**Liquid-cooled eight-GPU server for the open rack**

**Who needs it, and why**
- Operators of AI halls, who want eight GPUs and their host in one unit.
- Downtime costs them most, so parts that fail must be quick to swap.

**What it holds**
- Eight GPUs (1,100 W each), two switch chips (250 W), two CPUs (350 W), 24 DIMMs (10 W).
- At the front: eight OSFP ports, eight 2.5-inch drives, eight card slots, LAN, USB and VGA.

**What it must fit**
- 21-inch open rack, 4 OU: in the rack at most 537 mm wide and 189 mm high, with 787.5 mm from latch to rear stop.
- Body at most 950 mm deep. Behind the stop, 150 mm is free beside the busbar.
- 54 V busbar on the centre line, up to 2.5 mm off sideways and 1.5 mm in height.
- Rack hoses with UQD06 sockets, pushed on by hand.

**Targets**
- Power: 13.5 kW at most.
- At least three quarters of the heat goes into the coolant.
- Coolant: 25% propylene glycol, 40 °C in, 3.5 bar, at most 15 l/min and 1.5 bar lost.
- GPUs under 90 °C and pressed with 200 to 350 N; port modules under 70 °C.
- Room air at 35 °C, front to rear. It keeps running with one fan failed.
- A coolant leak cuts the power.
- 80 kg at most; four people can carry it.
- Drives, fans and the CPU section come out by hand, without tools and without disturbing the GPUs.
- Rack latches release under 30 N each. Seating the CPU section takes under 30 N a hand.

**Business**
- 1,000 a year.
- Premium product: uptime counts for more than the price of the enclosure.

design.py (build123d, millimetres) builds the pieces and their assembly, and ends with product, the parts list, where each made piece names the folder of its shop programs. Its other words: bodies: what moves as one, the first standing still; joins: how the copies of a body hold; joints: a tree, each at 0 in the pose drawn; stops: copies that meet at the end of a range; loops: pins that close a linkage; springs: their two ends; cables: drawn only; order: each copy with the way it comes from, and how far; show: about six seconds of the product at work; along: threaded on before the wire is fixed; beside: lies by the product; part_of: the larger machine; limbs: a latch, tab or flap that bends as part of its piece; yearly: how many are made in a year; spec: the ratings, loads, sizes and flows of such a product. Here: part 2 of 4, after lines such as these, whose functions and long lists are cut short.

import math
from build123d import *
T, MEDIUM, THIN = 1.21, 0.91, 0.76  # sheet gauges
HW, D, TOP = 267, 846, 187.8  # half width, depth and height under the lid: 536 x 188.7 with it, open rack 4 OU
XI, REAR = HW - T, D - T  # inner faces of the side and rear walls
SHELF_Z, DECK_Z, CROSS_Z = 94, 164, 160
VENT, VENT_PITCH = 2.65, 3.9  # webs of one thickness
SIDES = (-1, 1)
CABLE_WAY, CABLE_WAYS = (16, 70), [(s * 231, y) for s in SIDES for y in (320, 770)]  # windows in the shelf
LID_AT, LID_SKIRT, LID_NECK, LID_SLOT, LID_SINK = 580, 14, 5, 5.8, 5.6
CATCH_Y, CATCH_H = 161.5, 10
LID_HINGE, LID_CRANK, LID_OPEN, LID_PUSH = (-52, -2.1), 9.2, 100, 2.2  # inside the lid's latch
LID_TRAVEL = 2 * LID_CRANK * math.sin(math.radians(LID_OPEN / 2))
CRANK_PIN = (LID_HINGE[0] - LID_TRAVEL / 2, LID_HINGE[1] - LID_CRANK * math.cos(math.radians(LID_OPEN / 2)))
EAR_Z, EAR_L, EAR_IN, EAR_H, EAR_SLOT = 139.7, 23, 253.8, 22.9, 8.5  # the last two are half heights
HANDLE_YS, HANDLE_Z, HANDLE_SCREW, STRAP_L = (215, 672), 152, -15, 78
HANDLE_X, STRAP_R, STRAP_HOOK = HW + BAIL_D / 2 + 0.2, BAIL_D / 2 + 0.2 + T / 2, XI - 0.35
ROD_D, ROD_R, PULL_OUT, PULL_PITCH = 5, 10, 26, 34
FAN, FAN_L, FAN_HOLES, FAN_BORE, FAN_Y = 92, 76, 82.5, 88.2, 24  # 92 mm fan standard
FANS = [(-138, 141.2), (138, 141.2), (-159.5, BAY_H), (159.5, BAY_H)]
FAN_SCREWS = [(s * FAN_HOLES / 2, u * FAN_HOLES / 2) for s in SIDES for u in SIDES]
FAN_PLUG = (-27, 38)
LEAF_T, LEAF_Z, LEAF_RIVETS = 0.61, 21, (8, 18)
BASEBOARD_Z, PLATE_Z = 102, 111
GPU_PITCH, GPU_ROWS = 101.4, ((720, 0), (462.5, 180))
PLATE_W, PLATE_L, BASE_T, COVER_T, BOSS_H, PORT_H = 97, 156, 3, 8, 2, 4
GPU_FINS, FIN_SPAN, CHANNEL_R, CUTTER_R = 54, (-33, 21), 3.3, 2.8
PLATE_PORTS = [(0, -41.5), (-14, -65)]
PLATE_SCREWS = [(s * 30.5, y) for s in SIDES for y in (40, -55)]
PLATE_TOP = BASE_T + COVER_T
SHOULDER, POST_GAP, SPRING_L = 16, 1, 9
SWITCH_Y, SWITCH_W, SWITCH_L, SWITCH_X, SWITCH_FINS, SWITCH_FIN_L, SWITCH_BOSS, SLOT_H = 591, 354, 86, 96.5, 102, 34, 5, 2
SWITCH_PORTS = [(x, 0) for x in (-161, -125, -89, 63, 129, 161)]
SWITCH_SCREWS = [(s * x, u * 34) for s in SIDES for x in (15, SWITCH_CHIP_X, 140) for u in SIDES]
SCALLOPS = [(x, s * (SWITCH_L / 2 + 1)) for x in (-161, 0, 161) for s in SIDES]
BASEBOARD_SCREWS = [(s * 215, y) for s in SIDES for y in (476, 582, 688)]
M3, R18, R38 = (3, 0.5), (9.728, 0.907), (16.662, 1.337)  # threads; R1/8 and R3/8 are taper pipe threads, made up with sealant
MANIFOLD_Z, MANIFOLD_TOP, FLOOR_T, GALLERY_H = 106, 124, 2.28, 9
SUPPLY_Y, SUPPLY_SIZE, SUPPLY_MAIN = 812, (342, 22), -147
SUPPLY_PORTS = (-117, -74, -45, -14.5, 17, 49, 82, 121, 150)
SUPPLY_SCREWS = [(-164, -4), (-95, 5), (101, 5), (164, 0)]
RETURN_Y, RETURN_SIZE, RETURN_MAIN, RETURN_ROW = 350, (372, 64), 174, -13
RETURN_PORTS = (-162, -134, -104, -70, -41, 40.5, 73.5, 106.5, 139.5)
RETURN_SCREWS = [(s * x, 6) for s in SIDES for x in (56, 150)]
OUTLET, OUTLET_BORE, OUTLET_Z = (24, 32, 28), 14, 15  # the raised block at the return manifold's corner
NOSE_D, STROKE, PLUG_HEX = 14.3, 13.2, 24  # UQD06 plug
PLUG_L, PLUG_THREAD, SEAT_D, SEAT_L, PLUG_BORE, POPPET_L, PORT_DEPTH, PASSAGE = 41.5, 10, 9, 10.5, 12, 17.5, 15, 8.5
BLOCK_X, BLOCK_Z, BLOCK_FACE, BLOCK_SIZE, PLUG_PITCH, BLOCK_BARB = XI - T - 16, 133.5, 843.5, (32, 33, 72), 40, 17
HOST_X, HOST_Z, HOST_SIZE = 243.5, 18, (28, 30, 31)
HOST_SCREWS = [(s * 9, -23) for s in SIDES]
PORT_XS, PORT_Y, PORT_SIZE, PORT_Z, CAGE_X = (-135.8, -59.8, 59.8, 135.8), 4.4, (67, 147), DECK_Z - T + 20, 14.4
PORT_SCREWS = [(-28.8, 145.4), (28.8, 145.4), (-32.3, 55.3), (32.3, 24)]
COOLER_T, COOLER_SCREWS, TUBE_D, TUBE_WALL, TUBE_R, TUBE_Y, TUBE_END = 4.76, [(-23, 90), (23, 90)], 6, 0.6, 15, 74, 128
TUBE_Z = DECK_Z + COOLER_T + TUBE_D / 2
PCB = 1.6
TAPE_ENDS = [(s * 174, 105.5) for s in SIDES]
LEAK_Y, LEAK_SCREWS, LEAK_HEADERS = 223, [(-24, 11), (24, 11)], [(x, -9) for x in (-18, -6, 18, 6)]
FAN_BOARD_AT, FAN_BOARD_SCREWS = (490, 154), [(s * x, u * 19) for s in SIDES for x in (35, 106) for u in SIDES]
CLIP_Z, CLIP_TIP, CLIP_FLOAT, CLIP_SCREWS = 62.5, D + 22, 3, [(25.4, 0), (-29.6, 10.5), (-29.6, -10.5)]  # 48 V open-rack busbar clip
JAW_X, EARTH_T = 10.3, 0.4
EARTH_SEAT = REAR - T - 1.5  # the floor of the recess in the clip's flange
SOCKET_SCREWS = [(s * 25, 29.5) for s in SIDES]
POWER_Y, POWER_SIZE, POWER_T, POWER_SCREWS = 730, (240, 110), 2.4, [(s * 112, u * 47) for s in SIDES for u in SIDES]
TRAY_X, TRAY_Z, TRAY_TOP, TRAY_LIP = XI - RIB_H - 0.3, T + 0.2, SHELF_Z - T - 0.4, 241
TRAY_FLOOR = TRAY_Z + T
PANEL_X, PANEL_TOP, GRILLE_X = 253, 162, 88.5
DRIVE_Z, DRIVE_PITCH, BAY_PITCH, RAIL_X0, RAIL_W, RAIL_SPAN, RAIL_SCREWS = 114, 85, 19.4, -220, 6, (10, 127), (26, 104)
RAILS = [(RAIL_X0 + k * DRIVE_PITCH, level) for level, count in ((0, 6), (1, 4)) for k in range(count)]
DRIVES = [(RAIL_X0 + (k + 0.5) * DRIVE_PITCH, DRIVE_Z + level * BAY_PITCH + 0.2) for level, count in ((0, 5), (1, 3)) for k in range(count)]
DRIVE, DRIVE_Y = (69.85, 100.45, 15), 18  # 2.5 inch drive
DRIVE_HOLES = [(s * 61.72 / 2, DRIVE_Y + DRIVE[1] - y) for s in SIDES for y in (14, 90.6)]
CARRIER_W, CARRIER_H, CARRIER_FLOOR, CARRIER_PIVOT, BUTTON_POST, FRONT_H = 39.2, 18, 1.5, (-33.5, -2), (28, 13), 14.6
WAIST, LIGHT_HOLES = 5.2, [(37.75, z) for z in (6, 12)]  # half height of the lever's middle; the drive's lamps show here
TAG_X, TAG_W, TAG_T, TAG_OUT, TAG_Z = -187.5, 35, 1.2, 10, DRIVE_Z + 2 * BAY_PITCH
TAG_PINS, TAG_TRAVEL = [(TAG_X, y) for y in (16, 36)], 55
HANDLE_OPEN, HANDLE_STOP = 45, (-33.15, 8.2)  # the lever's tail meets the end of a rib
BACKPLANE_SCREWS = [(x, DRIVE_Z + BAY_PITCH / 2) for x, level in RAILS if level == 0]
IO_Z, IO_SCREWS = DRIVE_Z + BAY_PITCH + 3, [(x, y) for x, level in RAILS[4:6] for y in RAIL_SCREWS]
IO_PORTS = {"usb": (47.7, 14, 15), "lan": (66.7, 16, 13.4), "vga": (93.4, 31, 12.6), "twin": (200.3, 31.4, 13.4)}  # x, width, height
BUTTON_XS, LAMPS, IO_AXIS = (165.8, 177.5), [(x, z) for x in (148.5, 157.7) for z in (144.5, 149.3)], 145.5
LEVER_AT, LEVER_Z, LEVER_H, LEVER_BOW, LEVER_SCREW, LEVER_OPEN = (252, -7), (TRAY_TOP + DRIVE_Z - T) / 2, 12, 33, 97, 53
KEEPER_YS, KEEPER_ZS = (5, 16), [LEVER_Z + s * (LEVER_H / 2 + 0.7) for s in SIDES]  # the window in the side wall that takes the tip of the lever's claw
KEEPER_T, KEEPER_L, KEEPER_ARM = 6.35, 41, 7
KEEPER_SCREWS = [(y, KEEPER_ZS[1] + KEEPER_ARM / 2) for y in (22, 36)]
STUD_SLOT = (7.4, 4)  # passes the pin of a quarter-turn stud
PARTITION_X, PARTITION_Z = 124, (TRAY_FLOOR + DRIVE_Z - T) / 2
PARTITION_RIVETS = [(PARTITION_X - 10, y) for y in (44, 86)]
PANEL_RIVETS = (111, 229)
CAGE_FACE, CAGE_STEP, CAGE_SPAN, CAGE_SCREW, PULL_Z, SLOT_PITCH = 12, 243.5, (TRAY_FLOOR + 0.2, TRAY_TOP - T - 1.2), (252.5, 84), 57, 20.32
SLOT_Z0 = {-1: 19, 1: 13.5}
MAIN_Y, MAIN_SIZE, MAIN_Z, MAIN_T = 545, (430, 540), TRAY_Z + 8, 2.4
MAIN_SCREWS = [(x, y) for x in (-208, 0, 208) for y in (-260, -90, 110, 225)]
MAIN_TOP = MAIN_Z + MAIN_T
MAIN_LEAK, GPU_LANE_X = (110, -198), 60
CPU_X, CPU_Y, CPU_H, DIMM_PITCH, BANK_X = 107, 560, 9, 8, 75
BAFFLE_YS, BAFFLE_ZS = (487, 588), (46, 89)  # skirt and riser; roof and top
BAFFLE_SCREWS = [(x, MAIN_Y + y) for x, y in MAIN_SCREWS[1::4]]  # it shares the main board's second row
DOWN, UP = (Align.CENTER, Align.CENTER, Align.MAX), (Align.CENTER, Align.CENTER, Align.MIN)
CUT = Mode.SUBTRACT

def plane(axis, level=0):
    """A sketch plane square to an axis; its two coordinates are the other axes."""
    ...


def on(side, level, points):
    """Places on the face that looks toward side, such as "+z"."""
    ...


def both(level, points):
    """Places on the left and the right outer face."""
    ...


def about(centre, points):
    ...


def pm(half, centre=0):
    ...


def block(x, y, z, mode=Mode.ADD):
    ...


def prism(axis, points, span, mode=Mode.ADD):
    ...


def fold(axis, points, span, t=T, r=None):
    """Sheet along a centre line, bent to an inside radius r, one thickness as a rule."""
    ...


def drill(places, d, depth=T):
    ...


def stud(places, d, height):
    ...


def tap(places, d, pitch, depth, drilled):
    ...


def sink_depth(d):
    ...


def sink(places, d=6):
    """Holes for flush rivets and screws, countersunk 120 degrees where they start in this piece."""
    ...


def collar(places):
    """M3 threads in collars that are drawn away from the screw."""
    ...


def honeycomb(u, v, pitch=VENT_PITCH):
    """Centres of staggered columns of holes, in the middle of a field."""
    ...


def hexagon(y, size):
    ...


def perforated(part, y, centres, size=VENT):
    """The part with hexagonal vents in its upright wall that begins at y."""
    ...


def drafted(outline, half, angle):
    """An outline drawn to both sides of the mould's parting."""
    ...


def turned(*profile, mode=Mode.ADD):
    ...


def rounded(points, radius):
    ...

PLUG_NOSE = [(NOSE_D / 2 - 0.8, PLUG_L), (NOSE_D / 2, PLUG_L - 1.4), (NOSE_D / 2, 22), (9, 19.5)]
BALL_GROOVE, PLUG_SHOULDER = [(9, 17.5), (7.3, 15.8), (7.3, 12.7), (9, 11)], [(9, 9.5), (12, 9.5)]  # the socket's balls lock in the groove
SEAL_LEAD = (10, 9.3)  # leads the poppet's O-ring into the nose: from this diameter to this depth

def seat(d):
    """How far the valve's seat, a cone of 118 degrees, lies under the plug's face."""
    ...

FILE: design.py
def make_plug():
    with BuildPart() as part:
        with BuildSketch():
            RegularPolygon(PLUG_HEX / 2, 6, major_radius=False)
        extrude(amount=9.5)
        turned((0, PLUG_L), *PLUG_NOSE, *BALL_GROOVE, *PLUG_SHOULDER, (12, 0), (9, 0), (9, 1 - PLUG_THREAD), (8, -PLUG_THREAD), (0, -PLUG_THREAD))
        cone = [(d / 2, PLUG_L + seat(d)) for d in (SEAL_LEAD[0], PLUG_BORE)]
        turned((0, PLUG_L), (SEAT_D / 2, PLUG_L), (SEAT_D / 2, PLUG_L - SEAL_LEAD[1]), *cone, (PLUG_BORE / 2, -PLUG_THREAD), (0, -PLUG_THREAD), mode=CUT)
    return part.part

POPPET_HEAD, POPPET_SKIRT, POPPET_GROOVE, POPPET_BORE, POPPET_CROSS = SEAT_D - 0.06, PLUG_BORE - 0.16, (6.6, -3.2, -1.2), (7, 11.5), (5, -7.7)
POPPET_WINDOWS = [place for side in ("+x", "+y") for place in on(side, POPPET_SKIRT / 2, [(0, POPPET_CROSS[1])])]


def make_poppet():  # about its face
    head, skirt, (root, low, high) = POPPET_HEAD / 2, POPPET_SKIRT / 2, POPPET_GROOVE
    with BuildPart() as part:
        turned((0, 0), (head, 0), (head, high), (root / 2, high), (root / 2, low), (head, low), (head, seat(POPPET_HEAD)), (skirt, seat(POPPET_SKIRT)), (skirt, -POPPET_L), (0, -POPPET_L))
        bore, depth = POPPET_BORE
        turned((0, -POPPET_L), (bore / 2, -POPPET_L), (bore / 2, depth - POPPET_L), (0, depth + 0.3 * bore - POPPET_L), mode=CUT)
        drill(POPPET_WINDOWS, POPPET_CROSS[0], POPPET_SKIRT)
    return part.part


VALVE_SPRING, PLATE_SPRING = (1.1, 11, PLUG_L - POPPET_L + PORT_DEPTH), (1.3, 7.5, SPRING_L)  # wire, outside, fitted length


def tube(wall, outside, length):
    with BuildPart() as part:
        Cylinder(outside / 2, length, align=UP)
        Cylinder(outside / 2 - wall, length, align=UP, mode=CUT)
    return part.part


def make_valve_spring():
    return tube(*VALVE_SPRING)


def make_plate_spring():
    return tube(*PLATE_SPRING)


# ---- Host tray
PARTITION_FEET = [(s * x, y) for s in SIDES for x, y in PARTITION_RIVETS]
FLOOR_RIVETS, ROOF_RIVETS = on("-z", TRAY_Z, PARTITION_FEET), on("+z", DRIVE_Z, PARTITION_FEET)
GRILLE_RIVETS = on("-z", TRAY_Z, [(x, 13) for x in (-70, 0, 70)])
FRONT_RIVETS = on("-y", 0, [(s * x, LEVER_Z) for s in SIDES for x in PANEL_RIVETS])
HOST_FASTENERS = on("-z", TRAY_Z, [p for s in SIDES for p in about((s * HOST_X, REAR), HOST_SCREWS)])
PIVOTS = [(s * LEVER_AT[0], LEVER_AT[1]) for s in SIDES]
RAIL_THREADS = [(x, y) for x, level in RAILS if level == 0 for y in RAIL_SCREWS]


def make_host_tray():
    x, low, high = TRAY_X - T / 2, TRAY_Z + T / 2, TRAY_TOP - T / 2
    with BuildPart() as part:
        fold("y", [(-TRAY_LIP, high), (-x, high), (-x, low), (x, low), (x, high), (TRAY_LIP, high)], (3, 832))
        for s in SIDES:
            block((s * 244, s * 258.5), (LEVER_AT[1] - 7, 3), pm(T / 2, high))  # lower bearing of the lever
            fold("z", [(s * x, 10), (s * x, T / 2), (s * 247.5, T / 2)], pm(5, CAGE_SCREW[1] - 0.5))
        collar(on("-y", 0, [(s * CAGE_SCREW[0], CAGE_SCREW[1]) for s in SIDES]))
        drill(on("+z", TRAY_TOP, PIVOTS), 5.1)
        drill(on("+z", TRAY_FLOOR, about((0, MAIN_Y), MAIN_SCREWS)), 4.2)
        sink(FLOOR_RIVETS + GRILLE_RIVETS + HOST_FASTENERS)
    return part.part


def make_partition():  # the right one, about mid-height; turned over, it is the left one
    x, z = PARTITION_X - T / 2, PARTITION_Z - TRAY_FLOOR - T / 2
    heights = pm(LEVER_Z - PARTITION_Z)
    with BuildPart() as part:
        fold("y", [(x - 17, z), (x, z), (x, -z), (x - 17, -z)], (34, 96))
        fold("z", [(x, 126), (x, 1.5 * T), (GRILLE_X - 3, 1.5 * T)], pm(z - 3))
        drill(on("+z", z + T, PARTITION_RIVETS), 3.3, 2 * (z + T))
        drill(on("-y", T, [(PANEL_RIVETS[0], z) for z in heights]), 3.3)
        with BuildSketch(plane("y", T)), Locations(*[(LEVER_SCREW, z) for z in heights]):
            SlotOverall(*STUD_SLOT, rotation=90)
        extrude(amount=-T, mode=CUT)
    return perforated(part.part, T, honeycomb((91, 119), pm(40)))


def make_drive_shelf():
    z = DRIVE_Z - T / 2
    with BuildPart() as part:
        fold("x", [(134, z), (140, z), (140, z - 12)], pm(PANEL_X))
        block(pm(PANEL_X), (6, 134), pm(T / 2, z))
        for s in SIDES:
            fold("x", [(10, z), (1.5 * T, z), (1.5 * T, LEVER_Z - 6)], pm(8, s * PANEL_RIVETS[1]))
            block((s * 244, s * 258.5), (LEVER_AT[1] - 7, 20), pm(T / 2, z))  # upper bearing of the lever
        drill(on("+z", DRIVE_Z, PIVOTS), 5.1)
        sink(ROOF_RIVETS)
        drill(FRONT_RIVETS, 3.3, 2 * T)
        collar(on("+z", DRIVE_Z, RAIL_THREADS))
    return part.part


def make_front_panel():
    half = [(240, TRAY_TOP - T), (240, DRIVE_Z + 0.3), (PANEL_X, DRIVE_Z + 0.3), (PANEL_X, PANEL_TOP)]
    fixings = [(s * x, LEVER_Z) for x in (LEVER_SCREW, *PANEL_RIVETS) for s in SIDES]
    vents = honeycomb(pm(218), (94.5, 111)) + [p for s in SIDES for p in honeycomb(pm(14, s * 236), (116, 160))]
    with BuildSketch(plane("y")) as outline:
        Polygon(*half, *[(-x, z) for x, z in reversed(half)], align=None)
        with Locations(*[(x, z + BAY_PITCH / 2 - 0.25) for x, z in DRIVES]):
            Rectangle(2 * CARRIER_W + 0.8, BAY_PITCH + 0.1, mode=CUT)
        with Locations((TAG_X, TAG_Z)):
            Rectangle(TAG_W + 1, 5, mode=CUT)
        for x, width, height in IO_PORTS.values():
            with Locations((x, IO_Z + PCB + height / 2)):
                Rectangle(width + 0.4, height + 0.4, mode=CUT)
        for d, centres in ((7.4, [(x, IO_AXIS) for x in BUTTON_XS]), (3.3, LAMPS + fixings[2:])):
            with Locations(*centres):
                Circle(d / 2, mode=CUT)
        with Locations(*fixings[:2]):
            SlotOverall(*STUD_SLOT, rotation=90, mode=CUT)
    face, vent = outline.sketch.face(), hexagon(0, VENT)
    holes = [vent.moved(Pos(x, 0, z)) for x, z in vents if min(math.dist((x, z), q) for q in fixings) > 7]
    return Solid.extrude(Face(face.outer_wire(), face.inner_wires() + holes), (0, T, 0))


def make_grille():
    with BuildPart() as part:
        fold("x", [(T / 2, TRAY_TOP - T - 0.2), (T / 2, TRAY_FLOOR + T / 2), (20, TRAY_FLOOR + T / 2)], pm(GRILLE_X))
        drill(GRILLE_RIVETS, 3.3, 2 * T)
    return perforated(part.part, 0, honeycomb(pm(85), (9.5, 89)))


def lever_outline():
    """The right lever about its pivot: claw, bow and foot."""
    foot, tip, face, bow = LEVER_SCREW - LEVER_AT[0], HW + 0.8 - LEVER_AT[0], KEEPER_YS[0] + 0.4 - LEVER_AT[1], 7 - LEVER_BOW
    with BuildSketch() as outline:
        add(rounded([(5, -5.5), (6.5, face), (tip, face), (tip, 18), (-0.3, 18), (-1.5, 5.5), (-51, 5.5), (-51, bow), (-132, bow), (-134, 5.5),
                     (foot + 6, 5.5), (foot + 4, 7), (foot - 7, 7), (foot - 7, 0.5), (-139, 0.5), (-137, -LEVER_BOW), (-46, -LEVER_BOW)], 1.5))
        Circle(6.8)
        add(rounded([(-8, 0.5), (-46, 0.5), (-46, 5.5 - LEVER_BOW), (-5, -5.5)], 1.2), mode=CUT)
    return outline.sketch


LEVER_HUB = LEVER_Z - TRAY_TOP - 0.15

def lever_casting():
    with BuildPart() as part:
        add(drafted(lever_outline(), LEVER_H / 2, 2))
        with BuildSketch():
            Circle(6.3)
        extrude(amount=LEVER_HUB, both=True, taper=2)
        turned((0, -LEVER_HUB), (2.4, -LEVER_HUB), (2, 0), (2.4, LEVER_HUB), (0, LEVER_HUB), mode=CUT)  # cored, then reamed
    return part.part


def make_tray_lever():
    with BuildPart() as part:
        add(lever_casting())
        drill(on("+z", 12, [(0, 0)]), 5.1, 24)
        drill(on("-y", 0, [(LEVER_SCREW - LEVER_AT[0], 0)]), 7, 8)
    return part.part

def keeper_blank():  # inside the side wall; the lever's claw pulls on its finger
    (low, high), finger = KEEPER_ZS, KEEPER_YS[0]
    outline = rounded([(0, low), (finger, low), (finger, high), (KEEPER_L, high), (KEEPER_L, high + KEEPER_ARM), (0, high + KEEPER_ARM)], 1)
    with BuildPart() as part:
        with BuildSketch(plane("x")):
            add(outline)
        extrude(amount=KEEPER_T / 2, both=True)
    return part.part


def make_keeper():
    with BuildPart() as part:
        add(keeper_blank())
        drill(on("+x", KEEPER_T / 2, KEEPER_SCREWS), 3, KEEPER_T)
    return part.part


def make_air_baffle():  # leads the air between the DIMMs
    foot, (skirt, riser), (roof, top) = MAIN_TOP + THIN / 2, BAFFLE_YS, BAFFLE_ZS
    front = BAFFLE_SCREWS[0][1] - 6
    with BuildPart() as part:
        fold("x", [(front, foot), (skirt, foot), (skirt, roof), (riser, roof), (riser, top)], pm(TRAY_LIP - 1), THIN, 2 * THIN)
        for s in SIDES:
            block((s * 7, s * 202), (front, CPU_Y), (0, 38), CUT)  # clears the cold plate and its sensor's lead
            for u in SIDES:
                block(pm(25, s * CPU_X + u * BANK_X), (skirt - 15, CPU_Y), (0, roof - 3), CUT)
            block((s * 200, s * TRAY_LIP), pm(T, riser), (56, top), CUT)  # passes the cables that hang under the shelf
        drill(on("+z", MAIN_TOP + THIN, BAFFLE_SCREWS), 3.4, THIN)
    return part.part


def slot_heights(side):
    return [SLOT_Z0[side] + k * SLOT_PITCH for k in range(4)]


BLANK_SCREW = (6.9, 4)  # from the tray's face, and off the slot's middle


def make_card_cage(side=1):
    x, y, step = PARTITION_X + 0.3 + T / 2, CAGE_FACE + T / 2, CAGE_STEP - T / 2
    with BuildPart() as part:
        fold("z", [(x, 180), (x, y), (step, y), (step, -T / 2), (259, -T / 2)], CAGE_SPAN)
        for z in slot_heights(side):
            block((139.5, 231.5), pm(T, y), pm(6.2, z), CUT)
            block((PARTITION_X, x + 2.5), (CAGE_FACE, CAGE_FACE + 2 * T + 0.1), pm(5.3, z), CUT)  # takes the blank's tip
            collar(on("+x", CAGE_STEP, [(BLANK_SCREW[0], z + side * BLANK_SCREW[1])]))
        rows = [z + side * SLOT_PITCH / 2 for z in slot_heights(side)]
        drill(on("-y", CAGE_FACE, [(142 + 4.1 * k, z) for z in rows if CAGE_SPAN[0] + 3 < z < CAGE_SPAN[1] - 3 for k in range(23)]), 2.8)
        drill(on("-y", -T, [CAGE_SCREW] + [(CAGE_SCREW[0], PULL_Z + s * PULL_PITCH / 2) for s in SIDES]), 3.4)
        if side < 0:
            mirror(about=Plane.YZ, mode=Mode.REPLACE)
    return part.part


def make_slot_blank():  # PCIe bracket, 120 x 18.42
    x, y = CAGE_STEP + MEDIUM / 2, CAGE_FACE + T + MEDIUM / 2
    tip = CAGE_STEP + MEDIUM - 120
    with BuildPart() as part:
        fold("z", [(tip, y), (x, y), (x, 2.6)], pm(9.21), MEDIUM)
        for s in SIDES:
            prism("y", [(tip, s * 5.1), (tip + 7.3, s * 5.1), (tip + 11.4, s * 9.21), (tip, s * 9.21)], pm(MEDIUM, y), CUT)
        drill(on("+x", x + MEDIUM, [BLANK_SCREW]), 3.5, 2 * MEDIUM)
        with BuildSketch(plane("y", y + MEDIUM)), Locations((186, 0)), GridLocations(3.85, 3.85, 22, 3):
            Rectangle(2.7, 2.7)
        extrude(amount=2 * MEDIUM, mode=CUT)
    return part.part


RAIL_SECTION = [(s * x, z) for s in SIDES for x, z in ((RAIL_W / 2, 0), (RAIL_W / 2, BAY_PITCH - 1), (RAIL_W / 2 + 2.5, BAY_PITCH - 1), (RAIL_W / 2 + 2.5, BAY_PITCH))[::-s]]


def make_drive_rail():
    with BuildPart() as part:
        prism("y", RAIL_SECTION, RAIL_SPAN)
        drill(on("+z", BAY_PITCH, [(0, y) for y in RAIL_SCREWS]), 3.2, BAY_PITCH)
        tap(on("+y", RAIL_SPAN[1], [(0, BAY_PITCH / 2)]), *M3, 8, 10)
    return part.part


def make_tag_plate():
    with BuildPart() as part:
        block(pm((DRIVE_PITCH + RAIL_W) / 2 + 2, RAIL_X0 + DRIVE_PITCH / 2), (RAIL_SPAN[0], RAIL_SCREWS[1] + 6), (0, MEDIUM))
        drill(on("+z", MEDIUM, RAIL_THREADS[:4]), 3.4)
        sink(on("-z", 0, TAG_PINS), LID_SINK)
    return part.part


def make_tag():
    first, last = TAG_PINS[0][1], TAG_PINS[1][1] + TAG_TRAVEL
    with BuildPart() as part:
        with BuildSketch():
            with Locations((TAG_X, (last + 8 - TAG_OUT) / 2)):
                RectangleRounded(TAG_W, last + 8 + TAG_OUT, 3)
            with Locations((TAG_X, (first + last) / 2)):
                SlotCenterToCenter(last - first, LID_NECK + 0.4, rotation=90, mode=CUT)  # two pins guide and stop it
        extrude(amount=TAG_T)
    return part.part


def make_carrier():
    end = DRIVE_Y + DRIVE[1]
    with BuildPart() as part:
        with BuildSketch(), Locations((0, (end - 7) / 2)):
            RectangleRounded(2 * CARRIER_W, end + 7, 1)
            with Locations((0, 10)):
                RectangleRounded(52, 82, 4, mode=CUT)
        extrude(amount=CARRIER_FLOOR)
        with BuildSketch(Plane.XY.offset(CARRIER_FLOOR)):
            with Locations((1 - CARRIER_W, (end + 12) / 2)):
                Rectangle(2, end - 14)
            with Locations((CARRIER_W - 1, (end - 6) / 2)):
                Rectangle(2, end + 4)
            with Locations((LIGHT_HOLES[0][0], -4)):
                RectangleRounded(2.9, 6, 1)
        extrude(amount=CARRIER_H - CARRIER_FLOOR, taper=0.5)
        block(pm(CARRIER_W - 1), (DRIVE_Y - 1.6, DRIVE_Y - 0.3), (CARRIER_FLOOR, CARRIER_FLOOR + 3))  # stops the drive, and the button's turning
        with BuildSketch(Plane.XY.offset(CARRIER_FLOOR)), Locations(CARRIER_PIVOT, BUTTON_POST):
            Circle(2.3)
        extrude(amount=FRONT_H, taper=0.5)
        drill(on("+z", CARRIER_FLOOR + FRONT_H, [CARRIER_PIVOT, BUTTON_POST]), 1.7, 8)
        sink(on("-z", 0, DRIVE_HOLES))
        drill(on("-y", -7, LIGHT_HOLES), 1.4, 2)
        with BuildSketch(Plane.XY.offset(CARRIER_FLOOR)):
            with Locations(Pos(HANDLE_STOP) * Rot(Z=45) * Pos(X=5)):
                SlotCenterToCenter(10, 2.5)
            with Locations((20.5, 3.1)):
                Rectangle(2.5, 8)  # the shut lever's tip meets this rib
        extrude(amount=4.5, taper=0.5)
    return part.part


def carrier_slots():  # the lever's grille, from 5 in front of its face
    with BuildPart() as slots:
        with BuildSketch(plane("y", -12)):
            with Locations((-3.2, 0)), GridLocations(7.4, 4.2, 5, 2):
                Rectangle(6.2, 2.9)
            with Locations((-24.2, 0)), GridLocations(0, 4.2, 1, 2):
                Rectangle(3.8, 2.9)
        extrude(amount=-11, taper=0.5)
    return slots.part


def make_carrier_lever():  # about mid-height
    with BuildPart() as part:
        with BuildSketch(mode=Mode.PRIVATE) as outline:
            add(rounded([(-39, -5.8), (-33, -7), (16.5, -7), (18, -5.6), (22.6, -5.6), (22.6, -3.8), (24.7, -3.8), (24.7, -3), (22.5, -1.2),
                         (-31.5, -1.2), (-34, 4.2), (-42, 4.2), (-42, 1.45), (-37, 1.45), (-37, -1), (-39, -2.5)], 0.3))
            with Locations(CARRIER_PIVOT):
                Circle(4.5)
                Circle(2.35, mode=CUT)
        add(drafted(outline.sketch, FRONT_H / 2 - 0.15, 0.5))
        for s in SIDES:
            prism("y", [(-27.5, s * 8), (-24, s * WAIST), (26, s * WAIST), (26, s * 8)], (-8, 0), CUT)
        add(carrier_slots(), mode=CUT)
    return part.part


def make_carrier_button():  # about mid-height
    with BuildPart() as part:
        with BuildSketch(mode=Mode.PRIVATE) as outline:
            add(rounded([(24.6, -7.6), (33.7, -7.6), (33.7, -4), (26.3, -4), (26.3, 13), (33.4, 13), (33.4, 16.3), (25.1, 16.3), (25.1, -4), (23.4, -4), (23.4, -5)], 0.3))
            with Locations(BUTTON_POST):
                Circle(3.3)
        add(drafted(outline.sketch, FRONT_H / 2, 0.5))
        for s in SIDES:
            prism("y", [(23, s * 8), (23, s * 4.2), (26, s * 4.2), (28.6, s * 8)], (-8, -3.5), CUT)
        drill(on("+z", 8, [BUTTON_POST]), 4.7, 16)
    return part.part


# ---- Bare circuit boards
def board(size, holes, t=PCB, centre=(0, 0), ears=()):
    with BuildPart() as part:
        with BuildSketch():
            with Locations(centre):
                Rectangle(*size)
            for ear in ears:
                with Locations(ear):
                    Rectangle(8.4, 12)
        extrude(amount=t)
        drill(on("+z", t, holes), 3.2, t)
    return part.part


def make_port_board():  # lies face down
    holes = [(-x, y) for x, y in PORT_SCREWS]
    return board(PORT_SIZE, holes, centre=(0, PORT_Y + PORT_SIZE[1] / 2), ears=holes[2:])


def make_leak_board():
    return board((59, 32), LEAK_SCREWS)


def make_fan_board():
    return board((225, 48), FAN_BOARD_SCREWS)


def make_power_board():  # hangs face down
    return board(POWER_SIZE, POWER_SCREWS, POWER_T)


def make_main_board():
    return board(MAIN_SIZE, MAIN_SCREWS, MAIN_T)


def make_backplane():
    return board((437, 37), BACKPLANE_SCREWS, centre=(-7.5, DRIVE_Z + 19.5))


def make_io_board():
    return board((177, 108), IO_SCREWS, centre=(129.5, 56))


SINK_L, SINK_H, SINK_FINS, SINK_PITCH = 40, 22, 10, 5
SINK_EDGE = (SINK_FINS - 1) * SINK_PITCH / 2
SINK_SECTION = [(s * (SINK_EDGE + 0.7), 0) for s in SIDES] + [(SINK_EDGE - SINK_PITCH * k + u, z) for k in range(SINK_FINS) for u, z in ((0.7, 2.5), (0.7, SINK_H), (-0.7, SINK_H), (-0.7, 2.5))][1:-1]


def make_converter_sink():
    with BuildPart() as part:
        prism("y", SINK_SECTION, pm(SINK_L / 2))
    return part.part


# ---- Bought fasteners: the face that bears on the work lies on z = 0
def solid_of(*profile):
    with BuildPart() as part:
        turned(*profile)
    return part.part


def rivet(grip, flush=True):
    head = [(0.9, 0), (3, 0), (1.6, -0.81)] if flush else [(0.9, 1.1), (2.2, 0.9), (3.2, 0.4), (3.2, 0), (1.6, 0)]
    return solid_of(*head, (1.6, -grip), (2.3, -grip), (2.3, -grip - 1.2), (1.6, -grip - 2.5), (0, -grip - 2.5), (0, -1), (0.9, -1))


def screw(length, head=((2.8, 0), (2.8, 1.1), (1.6, 2.4)), d=3):
    """A cross-recessed screw; the head's outline runs from the shank outward and up."""
    top, foot = head[-1][1], min(0, head[0][1])
    with BuildPart() as part:
        turned((0, -length), (d / 2 - 0.3, -length), (d / 2, 0.3 - length), (d / 2, foot), *head[foot < 0:], (0, top))
        block(pm(0.45 * d), pm(0.1 * d), (top - 0.4 * d, top), CUT)
        block(pm(0.1 * d), pm(0.45 * d), (top - 0.4 * d, top), CUT)
    return part.part


def flush_screw(length):
    return screw(length, ((1.5, -0.87), (3, 0)))


def thumb_screw(length, knob, d=3):
    return screw(length, ((knob / 2 - 1, 0), (knob / 2 - 1, 2), (knob / 2, 2), (knob / 2, 8), (knob / 2 - 1, 9)), d)


def make_lever_stud():  # a quarter turn frees it
    with BuildPart() as part:
        add(screw(11.6, ((5.5, 0), (5.5, 2), (6.5, 2), (6.5, 8), (5.5, 9))))
        stud(on("+x", -3.3, [(0, LEVER_AT[1] - 2 * T - 0.8)]), 1.6, 6.6)
    return part.part


def make_spring_screw():
    with BuildPart() as part:
        turned((0, -6), (1.5, -6), (1.5, 0), (2, 0), (2, SHOULDER), (3.75, SHOULDER), (3.75, SHOULDER + 2.5), (3.2, SHOULDER + 3), (0, SHOULDER + 3))
        with BuildSketch(Plane.XY.offset(SHOULDER + 3)):
            RegularPolygon(1.25, 6, major_radius=False)
        extrude(amount=-2, mode=CUT)
    return part.part


def standoff(length):
    return tube(0.6, 4.2, length)


def post(length):  # its stud cuts a thread in the cable bar
    with BuildPart() as part:
        with BuildSketch():
            RegularPolygon(2.75, 6, major_radius=False)
        extrude(amount=length)
        drill(on("-z", 0, [(0, 0)]), 3, 10)
        stud(on("+z", length, [(0, 0)]), 3, 8)
    return part.part


def pin(d, length):
    return solid_of((0, 0), (d / 2, 0), (d / 2, length - 0.5), (d / 2 - 0.5, length), (0, length))


def o_ring(bore, cord):
    with BuildPart() as part:
        Torus((bore + cord) / 2, cord / 2)
    return part.part


# ---- Bought hose fittings: the seat on z = 0, or on x = 0 for the straight ones, the barb along +x
FITTINGS = {  # barb's root from the axis, its height, hose bore, length of the ferrule
    "Elbow": (7, 8, 6, 15), "Swivel": (10, 11, 6, 15), "Long swivel": (29, 11, 6, 15),
    "Main elbow": (12, 15, 16, 22), "Main barb": (4, 0, 16, 22), "Barb": (6, 0, 6, 15), "Tube": (-15, 0, 6, 15)}


def fitting(kind, body, thread):
    root, height, hose, length = FITTINGS[kind]
    bore, tail = hose - 1.6 - hose / 12, on("+x", 0, [(0, height)])
    with BuildPart() as part:
        if height:
            top = height + body / 2
            turned((0, -6), (thread / 2, -6), (thread / 2, 0), (body / 2, 0), (body / 2, top - 0.8), (body / 2 - 0.8, top), (0, top))
            block((0, min(root, 13)), pm(body * 0.42), pm(body * 0.42, height))
            if root > 13:  # neck, union nut and sleeve
                stud(tail, 9.5, root)
                with BuildSketch(Plane.YZ.offset(16)), Locations((0, height)):
                    RegularPolygon(6, 6, major_radius=False)
                extrude(amount=6)
            drill(on("-z", -6, [(0, 0)]), bore + 1, 6 + height + bore / 2 + 0.3)
        else:
            stud(on("-x", 0, [(0, 0)]), thread, 5.5)
            with BuildSketch(Plane.YZ):
                RegularPolygon(body / 2, 6, major_radius=False)
            extrude(amount=root)
            drill(on("-x", -5.5, [(0, 0)]), bore, 6)
        stud(tail, hose, root + length - 1)
        drill(on("+x", root + length, [(0, height)]), bore, root + length)
    return part.part


def hose_end(seat, heading):
    kind, at = SEATS[seat]
    return Pos(at) * Rot(Z=heading) * Pos(FITTINGS[kind][0], 0, FITTINGS[kind][1])


def arcs(points, first, last):
    """A smooth path through the points, with two arcs from each to the next."""
    steps = [b - a for a, b in zip(points, points[1:])]
    ways = [first, *[(a / a.dot(a) + b / b.dot(b)).normalized() for a, b in zip(steps, steps[1:])], last]
    with BuildLine() as path:
        for start, step, t, u in zip(points, steps, ways, ways[1:]):
            along = step.dot(t + u)
            reach = step.dot(step) / (along + math.sqrt(along ** 2 + 2 * (1 - t.dot(u)) * step.dot(step)))
            middle = start + (step + (t - u) * reach) / 2
            TangentArc(start, middle, tangent=t)
            TangentArc(start + step, middle, tangent=-u)
    return path.wire()


def hose(outside, start, leaving, end, arriving, via):
    """A hose with a crimped ferrule at each end."""
    _, _, bore, length = FITTINGS[SEATS[start][0]]
    ends = [Plane(hose_end(*e) * Rot(Y=90)) for e in ((start, leaving), (end, arriving))]
    path = arcs([ends[0].offset(length).origin, *map(Vector, via), ends[1].offset(length).origin], ends[0].z_dir, -ends[1].z_dir)
    walls = [face for d in (outside, bore) for face in Shell.sweep(ends[0].offset(length) * Wire.make_circle(d / 2), path).faces()]
    r = outside / 2 + (0.8 if outside > 10 else 0.3)
    ferrule = Shell.revolve(Wire.make_polygon([(outside / 2, 0, length), (r, 0, length), (r, 0, 0), (bore / 2, 0, 0), (bore / 2, 0, length)], close=False), 360, Axis.Z)
    return Solid(Shell(walls + [root * face for root in ends for face in ferrule.faces()]))


# ---- Other bought units
def make_baseboard_frame():
    with BuildPart() as part:
        block(pm(221), (352, 818), (SHELF_Z, SHELF_Z + 4))
        block(pm(208), (296, 352), (SHELF_Z, SHELF_Z + 4))
        drill(on("+z", SHELF_Z + 4, BASEBOARD_SCREWS), 3.4, 4)
    return part.part


MANIFOLD_SCREWS = about((0, SUPPLY_Y), SUPPLY_SCREWS) + about((0, RETURN_Y), RETURN_SCREWS)


def make_baseboard():
    with BuildPart() as part:
        block(pm(208), (296, 823), (SHELF_Z + 4, BASEBOARD_Z))
        for x in (-196, -20, 0, 20, 196):
            block(pm(9, x), (298, 316), (BASEBOARD_Z, 120))  # power headers
        for s in SIDES:
            block(pm(60, s * 105), (298, 314), (BASEBOARD_Z, 114))  # signal headers
        for level, points in ((MANIFOLD_Z, MANIFOLD_SCREWS), (PLATE_Z - POST_GAP, about((0, SWITCH_Y), SWITCH_SCREWS))):
            stud(on("+z", BASEBOARD_Z, points), 7, level - BASEBOARD_Z)
            drill(on("+z", level, points), 3, 7.5)
        stud(on("+z", BASEBOARD_Z, about((0, SWITCH_Y), [p for p in SCALLOPS if p[0]])), 7, 9)  # the scallops clear these screws
        stud(on("+z", BASEBOARD_Z, [(s * x, 810) for s in SIDES for x in (182, 198)]), 8, 8)  # capacitors
    return part.part


def processor(width, length, screws=()):
    """A chip on its module or socket, with the posts for its cold plate."""
    with BuildPart() as part:
        block(pm(width / 2), pm(length / 2, (length - 152) / 4), (BASEBOARD_Z - PLATE_Z, -2))
        block(pm(22), FIN_SPAN, (-2, -0.2))
        stud(on("+z", -2, PLATE_SCREWS), 7, 2 - POST_GAP)
        drill(on("+z", -POST_GAP, PLATE_SCREWS), 3, 7.5)
        for point in screws:
            stud(on("+z", -2, [point]), 5.5, 6)
    return part.part


def boxes(*extents, hollows=()):
    with BuildPart() as part:
        for extent in extents:
            block(*extent)
        for extent in hollows:
            block(*extent, CUT)
    return part.part


def make_ring():  # the release ring on a swivel
    return Pos(Z=FITTINGS["Swivel"][1] + 8) * tube(2.6, 12, 0.8)


def make_blanking_plug():
    with BuildPart() as part:
        Cylinder(R18[0] / 2, 5.5, align=DOWN)
        with BuildSketch():
            RegularPolygon(2.5, 6, major_radius=False)
        extrude(amount=-3.5, mode=CUT)
    return part.part


def make_pivot_rivet():
    grip = DRIVE_Z - TRAY_TOP + T
    return solid_of((0, 1), (4, 1), (4, 0), (2.5, 0), (2.5, -grip), (3.6, -grip), (3.6, -grip - 0.8), (0, -grip - 0.8))


def make_lid_pin():  # staked into the lid's countersink
    neck, head = LID_NECK / 2, MEDIUM + 1.5
    return solid_of((0, 0), (LID_SINK / 2, 0), (1.65, sink_depth(LID_SINK)), (1.65, MEDIUM), (neck, MEDIUM), (neck, head), (3.8, head), (3.8, head + 0.9), (0, head + 0.9))


def make_grommet():
    x, y = CABLE_WAY[0] / 2, CABLE_WAY[1] / 2
    return boxes((pm(x + 1.5), pm(y + 1.5), (0, 1)), (pm(x), pm(y), (-T - 1, 0)), (pm(x + 0.5), pm(y - 10), (-T - 1, -T)), hollows=[(pm(x - 1), pm(y - 1), pm(3))])


def make_lid_latch():  # about the catch pin
    with BuildPart() as part:
        add(boxes((pm(10), (-64, 11), (-13.5, MEDIUM)), (pm(10), (11, 21), (-13.5, 0)), (pm(13), (-64, 21), (-1, 0)), hollows=[
            (pm(9), (-56, 10), (-12.6, MEDIUM)), (pm(9), (-62.05, 5.05 + LID_TRAVEL), (-12.6, -6.3)),
            (pm(2.6), (-2.6, 2.6 + LID_TRAVEL), (-13.5, -12.6)), (pm(3.2), (10, 11.55), (-2.9, -1.1))]))
        drill(on("+x", 10, [LID_HINGE]), 2.5, 20)
    return part.part

def make_lid_lever():  # its crank drives the slider, and so the lid along the chassis
    (y, z), (u, v) = LID_HINGE, CRANK_PIN
    with BuildPart() as part:
        block(pm(8.8), (y, -8 - LID_PUSH), (-1.1, MEDIUM))
        block(pm(6), (-14, -8 - LID_PUSH), (-3.5, -1.1))
        block(pm(6), (-14, 2.2), (-3.5, -2))  # carries the button
        prism("x", [(y - 2, z + 1), (y + 1, z - 2), (u + 0.5, v - 0.6), (u - 0.5, v + 0.6)], pm(2))
        for half, d, at in ((8.8, 5.9, LID_HINGE), (10, 2.4, LID_HINGE), (6, 2, CRANK_PIN)):
            stud(on("+x", -half, [at]), d, 2 * half)
    return part.part


def make_lid_button():  # its nose catches under the latch's rear wall
    return boxes((pm(8.8), (-8, 6), (-5, MEDIUM)), (pm(3), (6, 11.5), (-2.7, -1.2)), hollows=[(pm(6.1), (-8, 4.5), (-3.6, -1.9))])


def make_lid_slider():  # its eye takes the catch pin
    with BuildPart() as part:
        add(boxes((pm(8.9), (-62, 5), (-12.55, -10.5)), (pm(8.9), (-62, -56), (-10.5, -6.4)), hollows=[(pm(2.3), (-62, -42), (-13, -6)), (pm(6.3), pm(1.05, CRANK_PIN[0]), (-13, -6))]))
        drill(on("+z", -10.5, [(0, 0)]), 4.5, 3)
    return part.part


def make_wire_holder():
    with BuildPart() as part:
        add(boxes((pm(15.5), pm(4), (0, 6)), hollows=[(pm(13.5), pm(4), (1.2, 4.5))]))
        turned((0, 0), (2.4, 0), (2.4, -T), (2.9, -T), (1.5, -T - 3), (0, -T - 3))
    return part.part


def make_cable_guide():  # hangs under a cross bracket, and leads the port boards' supply down
    with BuildPart() as part:
        add(boxes((pm(16.5), (-32, -6), (-28, -6)), (pm(8), (-6, 6), (-14, 0)), hollows=[(pm(7), (-26, -12), (-28, -6))]))
        drill(on("+z", 0, [(0, 0)]), 3, 8)
    return part.part


def make_leak_tape():
    with BuildPart() as part:
        extrude(rounded([(-219, 103), (-189, 103), (-189, 98), (189, 98), (189, 112), (-219, 112)], 2.4), 0.3, dir=(0, 0, 1))
        for x, y in TAPE_ENDS:
            block(pm(2.2, x), pm(4, y), (0.3, 2.8))
    return part.part


def make_leak_sensor():
    return boxes((pm(22), (-32, -25), (0, 0.4)), *[(pm(5, s * 17), (-42, -32), (0, 0.4)) for s in SIDES], *[(pm(2, s * 17), (-39, -32), (0.4, 2.4)) for s in SIDES])


def make_fan_frame():
    with BuildPart() as part:
        with BuildSketch(*[Plane.XY.offset(z) for z in (0, FAN_L / 2 - 2, FAN_L - 4)]):
            RectangleRounded(FAN, FAN, 4)
        extrude(amount=4)
        Cylinder(FAN / 2 - 0.4, FAN_L, align=UP)
        block(pm(13), pm(FAN / 2), (0, FAN_L))
        drill(on("+z", FAN_L, [(0, 0)]), FAN_BORE, FAN_L)
        drill(on("+z", FAN_L, FAN_SCREWS), 4.3, FAN_L)
        stud(on("+z", FAN_L / 2 - 2, [(0, 0)]), 42, 4)  # the two motors on their struts
        with Locations((0, 0, FAN_L / 2)), PolarLocations(32.5, 4, 45):
            Box(25, 3, 4)
        block(pm(4.5, FAN_PLUG[0]), pm(2, -FAN_PLUG[1]), (4 - FAN_Y, 0))  # plug
    return part.part


def make_fan_rotor(side=-1):  # the front one; the rear one turns the other way, and its blades lean the other way
    with BuildPart() as part:
        with Locations((0, 0, FAN_L / 2 + side * FAN_L / 4)):
            Cylinder(21, FAN_L / 2 - 4.4)
            with PolarLocations(29.5, 5 if side < 0 else 4):
                Box(23, 30, 1.2, rotation=(-40 * side, 0, 0))
    return part.part


def funnel(face, width, height, depth, lead):
    """A socket's cavity with a lead-in at its mouth."""
    with BuildSketch(Plane(face)) as mouth:
        Rectangle(width + 2 * lead, height + 2 * lead)
    extrude(mouth.sketch, -lead, taper=45, mode=CUT)
    with Locations(face):
        Box(width, height, depth, align=DOWN, mode=CUT)


def make_fan_socket():
    with BuildPart() as part:
        block(pm(7), (-T, 12), pm(3.5))
        block(pm(8.5), (-6, -T), pm(4.5))
        block(pm(7.5), (0, 1), pm(2))  # snaps
        funnel(Plane.XZ.location * Pos(Z=-12) * Rot(Y=180), 9.2, 4.2, 8.5, 1)
    return part.part


def make_clip():
    with BuildPart() as part:
        block(pm(37), (REAR - T - 4, REAR - T), pm(23))
        block(pm(21), (EARTH_SEAT, REAR - T), pm(16.5), CUT)
        block(pm(JAW_X), (818, CLIP_TIP), pm(20.2))
        block(pm(3.6), (D + 2, CLIP_TIP), pm(21), CUT)
        prism("z", [(-6.5, CLIP_TIP), (0, CLIP_TIP - 11), (6.5, CLIP_TIP)], pm(21), CUT)  # lead-in for the busbar
        stud(on("+y", REAR - T, CLIP_SCREWS), 6, T + 0.1)
        drill(on("+y", REAR + 0.1, CLIP_SCREWS), 3, T + 4.1)
    return part.part


def make_earth_spring():  # four fingers outside a jaw, which meet the busbar's cage first
    x, t = JAW_X + EARTH_T / 2, EARTH_T
    crest = REAR - T + 0.3 - t / 2  # the foot is sprung 0.3 against the inside of the rear wall
    with BuildPart() as part:
        fold("z", [(x, D + 2), (x, EARTH_SEAT + t / 2), (18, crest), (20, crest - 0.7)], pm(16), t)
        for k in range(4):
            fold("z", [(x, D + 2), (x, D + 4), (x + 2.5, D + 12), (x + 0.2, CLIP_TIP - 3)], pm(3.25, (k - 1.5) * 8.5), t, 3)
    return part.part


HOST_BAYS = (-GPU_LANE_X, 0, GPU_LANE_X)  # the 54 V in the middle, and each CPU's lanes to the GPUs beside it


def make_host_socket():
    heights = (MAIN_TOP - 4, MAIN_TOP + 16)
    with BuildPart() as part:
        block(pm(GPU_LANE_X), (D - 13, D - 10), heights)
        for x, z in SOCKET_SCREWS:
            block(pm(5, x), (D - 13, D - 10), (MAIN_TOP + 8, z + 4))
        drill(on("+y", D - 10, SOCKET_SCREWS), 3.4, 3)
        for x in HOST_BAYS:
            block(pm(21, x), (820, D - 10), heights)
            funnel(Pos(x, 820, MAIN_TOP + 6) * Rot(X=90), 32.4, 12.4, 10, 2.5)
    return part.part


def make_host_plug():
    return boxes((pm(GPU_LANE_X), (800, 815), (0, 12)), *[(pm(16, x), (800, 828), (0, 12)) for x in HOST_BAYS])


def make_dimm():  # DIMM 133.35 x 31.25
    return boxes((pm(0.635), pm(66.675), (0, 31.25)), (pm(1.8), pm(63), (7, 29)), hollows=[(pm(1), pm(2, s * 66.675), (12, 15)) for s in SIDES])


def make_dimm_bank():
    latches = [(pm(2.5, x), (s * y, s * 68.4), z) for x in DIMM_XS for s in SIDES for y, z in ((66.9, (6, 16)), (66.1, (14.05, 16)))]
    return boxes((pm(24), pm(71), (0, 6)), *latches, hollows=[(pm(0.635, x), pm(66.675), (2, 6)) for x in DIMM_XS])


def make_osfp_cage():  # OSFP port 22.88 x 13.3
    height = PORT_Z - DECK_Z - COOLER_T
    return boxes((pm(11.7), (-2, 70), (-height, 0)), hollows=[(pm(11.44), (-2, 64), pm(6.65, -height / 2)), (pm(9), (8, 56), (-height, -6))])  # open over its pad


def make_drive():
    width, length, height = DRIVE
    with BuildPart() as part:
        block(pm(width / 2), (DRIVE_Y, DRIVE_Y + length), (0, height))
        block(pm(23.5), (113, DRIVE_Y + length), (0, 6), CUT)
        block(pm(20), (113, DRIVE_Y + length - 0.5), (2.4, 3.6))  # tongue
        drill(on("-z", 0, DRIVE_HOLES), 3, 4)
        drill(both(width / 2, [(y, 3) for x, y in DRIVE_HOLES[:2]]), 2.5, 2)
    return part.part


def make_drive_socket():
    with BuildPart() as part:
        block(pm(22.5), (113, RAIL_SPAN[1]), (0.4, 5.6))
        funnel(Pos(0, 113, 3) * Rot(X=90), 40.3, 1.4, 6, 1.2)
    return part.part


def io_port(kind, hollows):
    _, width, height = IO_PORTS[kind]
    return boxes((pm(width / 2), (-0.5, 20), (0, height)), hollows=[(x, (-0.5, depth), z) for x, depth, z in hollows])


def rj45(x):  # RJ45 jack for a plug of 11.68 x 6.6
    return [(pm(5.95, x), 14, (1.8, 8.7)), (pm(3.15, x), 14, (8.7, 10.2)), (pm(2, x), 14, (10.2, 11.8))]


def make_vga_port():
    _, width, height = IO_PORTS["vga"]
    with BuildPart() as part:
        block(pm(width / 2), (0, 14), (0, height))
        prism("y", [(-8.2, 10.3), (8.2, 10.3), (6.8, 2.3), (-6.8, 2.3)], (-5, 0))
        drill(on("-y", -5, [((i - 2) * 2.29 + j % 2 * 1.1 - 0.5, 4.3 + 2 * j) for i in range(5) for j in range(3)]), 1.1, 4)
        stud(on("-y", 0, [(s * 12.5, 6.3) for s in SIDES]), 5, 4.5)
        drill(on("-y", -4.5, [(s * 12.5, 6.3) for s in SIDES]), 2.6, 4)
    return part.part


def panel_part(d, heights, proud):
    """A switch or a lamp holder that stands on the I/O board and looks through the panel."""
    with BuildPart() as part:
        block(pm(3.6), (2, 10), (IO_Z + PCB, IO_Z + PCB + 14))
        stud(on("-y", 2, [(0, z) for z in heights]), d, 2 + proud)
    return part.part


# ---- Hoses
GPU_AT = [Pos((k - 1.5) * GPU_PITCH, y, PLATE_Z) * Rot(Z=turn) for y, turn in GPU_ROWS for k in range(4)]
CPU_AT = [Pos(s * CPU_X, CPU_Y, MAIN_TOP + CPU_H) * Rot(Z=180) for s in SIDES]
PLATE_AT, SWITCH_AT = GPU_AT + CPU_AT, Pos(0, SWITCH_Y, PLATE_Z)
SEATS = {  # A and B: the plates' inlets and outlets; S and R: supply and return manifold; W: switch plate; K and H: blocks; T: port coolers
    **{f"{end}{k + 1}": ("Elbow", (at * Pos(*port, PLATE_TOP + PORT_H)).position) for k, at in enumerate(PLATE_AT) for end, port in zip("AB", PLATE_PORTS)},
    **{f"S{k + 1}": ("Swivel", (x, SUPPLY_Y, MANIFOLD_TOP)) for k, x in enumerate(SUPPLY_PORTS)},
    **{f"R{k + 1}": ("Swivel", (x, RETURN_Y + RETURN_ROW, MANIFOLD_TOP)) for k, x in enumerate(RETURN_PORTS)},
    **{f"W{k + 1}": ("Long swivel" if 0 < k < 5 else "Elbow", (x, SWITCH_Y, PLATE_Z + PLATE_TOP + SWITCH_BOSS)) for k, (x, y) in enumerate(SWITCH_PORTS)},
    "S0": ("Main elbow", (SUPPLY_MAIN, SUPPLY_Y, MANIFOLD_TOP)), "R0": ("Main barb", (RETURN_MAIN, RETURN_Y, MANIFOLD_TOP + OUTLET_Z)),
    **{f"K{k + 1}": ("Main barb", (s * BLOCK_X, BLOCK_FACE - BLOCK_SIZE[1], BLOCK_Z + BLOCK_BARB)) for k, s in enumerate(SIDES)},
    **{f"H{k + 1}": ("Barb", (s * HOST_X, REAR - HOST_SIZE[1], HOST_Z)) for k, s in enumerate(SIDES)},
    **{f"T{2 * k + j + 1}": ("Tube", (x + s * TUBE_R, TUBE_END, TUBE_Z)) for k, x in enumerate(PORT_XS) for j, s in enumerate(SIDES)}}
HOSES = [  # outside diameter; each end's seat and heading; points on the way
    (23, "K1", -90, "S0", -59, [(-252, 731, 153), (-238, 659, 165), (-205, 614, 172), (-165, 602, 173), (-125, 618, 171), (-101, 664, 169), (-103, 720, 173), (-119, 765, 143)]),
    (23, "R0", 90, "K2", -90, [(175, 438, 159), (179, 519, 167), (183, 601, 160), (203, 660, 154), (232, 713, 151), (247, 757, 150)]),
    (12, "S1", -47, "A5", 92, [(-91, 776, 135), (-102, 749, 134), (-137, 736, 132), (-162, 715, 134), (-176, 682, 142), (-174, 647, 150), (-159, 607, 154), (-153, 567, 145)]),
    (12, "S2", -56, "A1", 77, [(-53, 773, 136), (-64, 745, 141), (-99, 734, 143), (-135, 724, 139)]),
    (12, "S3", -33, "A2", 75, [(1, 785, 136), (13, 763, 139), (3, 739, 141), (-35, 722, 136)]),
    (12, "S4", -32, "A6", 101, [(29, 779, 140), (33, 745, 151), (17, 711, 159), (-13, 680, 155), (-45, 651, 150), (-60, 612, 146), (-59, 560, 137)]),
    (12, "S5", -37, "A3", 67, [(55, 779, 134), (66, 751, 132), (67, 720, 132)]),
    (12, "S6", -30, "A7", 140, [(100, 786, 137), (114, 763, 146), (100, 739, 154), (57, 723, 142), (34, 692, 136), (9, 644, 140), (-7, 597, 140), (1, 556, 137)]),
    (12, "S7", -26, "A4", 68, [(132, 788, 139), (171, 769, 141), (178, 745, 138), (168, 718, 135)]),
    (12, "S8", -34, "A8", 107, [(174, 787, 132), (200, 758, 136), (202, 714, 141), (186, 673, 143), (159, 629, 146), (144, 584, 143), (141, 546, 136)]),
    (12, "S9", -21, "W6", 65, [(201, 785, 135), (217, 751, 136), (214, 709, 136), (196, 664, 136)]),
    (12, "B1", -71, "R3", 77, [(-149, 601, 136), (-117, 554, 140), (-92, 496, 141), (-88, 437, 139), (-93, 390, 136)]),
    (12, "B2", -99, "R4", 69, [(-72, 597, 135), (-77, 549, 137), (-68, 507, 140), (-46, 468, 141), (-42, 419, 139)]),
    (12, "B3", -115, "R6", 89, [(9, 603, 145), (-7, 564, 155), (-5, 517, 154), (12, 471, 147), (35, 425, 139)]),
    (12, "B4", -124, "R8", 75, [(106, 602, 138), (92, 561, 141), (94, 518, 141), (109, 472, 139), (121, 423, 137)]),
    (12, "B5", -86, "R2", 86, [(-135, 467, 134), (-132, 408, 135)]),
    (12, "B6", -88, "R5", 74, [(-35, 472, 132), (-25, 413, 137)]),
    (12, "B7", -88, "R7", 98, [(66, 467, 135), (67, 405, 135)]),
    (12, "B8", -88, "R9", 89, [(161, 470, 135), (146, 419, 136)]),
    (12, "W1", -105, "R1", 78, [(-182, 529, 137), (-191, 491, 140), (-184, 452, 140), (-166, 418, 139)]),
    (9, "W4", 97, "T1", 90, [(45, 664, 151), (15, 683, 166), (-24, 685, 169), (-55, 659, 165), (-64, 607, 160), (-46, 519, 161), (-26, 426, 161), (-40, 362, 167), (-74, 285, 166), (-104, 233, 173), (-136, 180, 174)]),
    (9, "T2", 90, "T3", 90, [(-122, 156, 172), (-99, 189, 172), (-74, 156, 172)]),
    (9, "T4", 90, "W2", 111, [(-56, 169, 171), (-84, 224, 177), (-82, 304, 181), (-125, 403, 168), (-176, 496, 161), (-208, 584, 150), (-219, 649, 153), (-192, 676, 157), (-160, 668, 153)]),
    (9, "W5", 67, "T8", 90, [(166, 659, 153), (206, 675, 170), (240, 647, 171), (246, 566, 161), (236, 473, 164), (189, 374, 172), (133, 298, 172), (115, 226, 171), (142, 176, 172)]),
    (9, "T7", 90, "T6", 90, [(122, 156, 172), (98, 188, 172), (74, 156, 172)]),
    (9, "T5", 90, "W3", 92, [(63, 176, 172), (92, 226, 171), (97, 322, 171), (70, 414, 167), (48, 508, 166), (36, 606, 170), (7, 664, 178), (-43, 684, 177), (-82, 666, 155)]),
    (12, "H1", -90, "A9", 97, [(-236, 740, 28), (-185, 691, 49), (-126, 669, 48)]),
    (12, "B9", 60, "A10", 99, [(-50, 680, 44), (20, 695, 44), (85, 672, 44)]),
    (12, "B10", 59, "H2", -90, [(170, 690, 42), (228, 740, 27)]),
]


# ---- Where every copy sits
def within(places, local):
    return [outer * inner for outer in places for inner in local]


def seated(kind, names=None):
    """The fittings of one kind, each turned toward its hose."""
    ends = [e for h in HOSES for e in (h[1:3], h[3:5])]
    return [Pos(SEATS[seat][1]) * Rot(Z=heading) for seat, heading in ends if SEATS[seat][0] == kind and (names is None or seat in names)]


HOME, REARWARD, TURNED = [Location()], Rot(X=-90), [Location(), Rot(Y=180)]
FAN_AT, FAN_PARTS = [Pos(x, D, z) for x, z in FANS], ("Fan", "Fan rotor", "Rear fan rotor")
LEAF_AT = [Pos(Z=-LEAF_Z), Rot(Y=180) * Pos(Z=-LEAF_Z)]
PLUG_AT = [Pos(s * BLOCK_X, BLOCK_FACE, BLOCK_Z + u * PLUG_PITCH / 2) * REARWARD for s in SIDES for u in SIDES] + [Pos(s * HOST_X, REAR, HOST_Z) * REARWARD for s in SIDES]
EAR_AT = [Pos(Z=EAR_Z) * Rot(Y=180), Pos(Z=EAR_Z)]
HANDLE_AT = [Pos(s * HANDLE_X, y, HANDLE_Z) * Rot(Z=90 - 90 * s) for s in SIDES for y in HANDLE_YS]
LEVERS_AT = [Pos(x, y, LEVER_Z) * Rot(Y=180 * (x < 0)) for x, y in PIVOTS]
DRIVE_AT = [Pos(x, 0, z) for x, z in DRIVES]
BLANK_AT = [Pos(Z=z) * Rot(Y=90 - 90 * s) for s in SIDES for z in slot_heights(s)]
BANK_AT = [Pos(s * CPU_X + u * BANK_X, CPU_Y, MAIN_TOP) for s in SIDES for u in SIDES]
DIMM_XS = [(k - 2.5) * DIMM_PITCH for k in range(6)]
LID = Pos(LID_AT, 0, LID_SKIRT)
LATCH_AT, LATCH_PARTS = LID * Pos(Y=CATCH_Y), ("Lid latch", "Lid lever", "Lid button", "Lid slider")
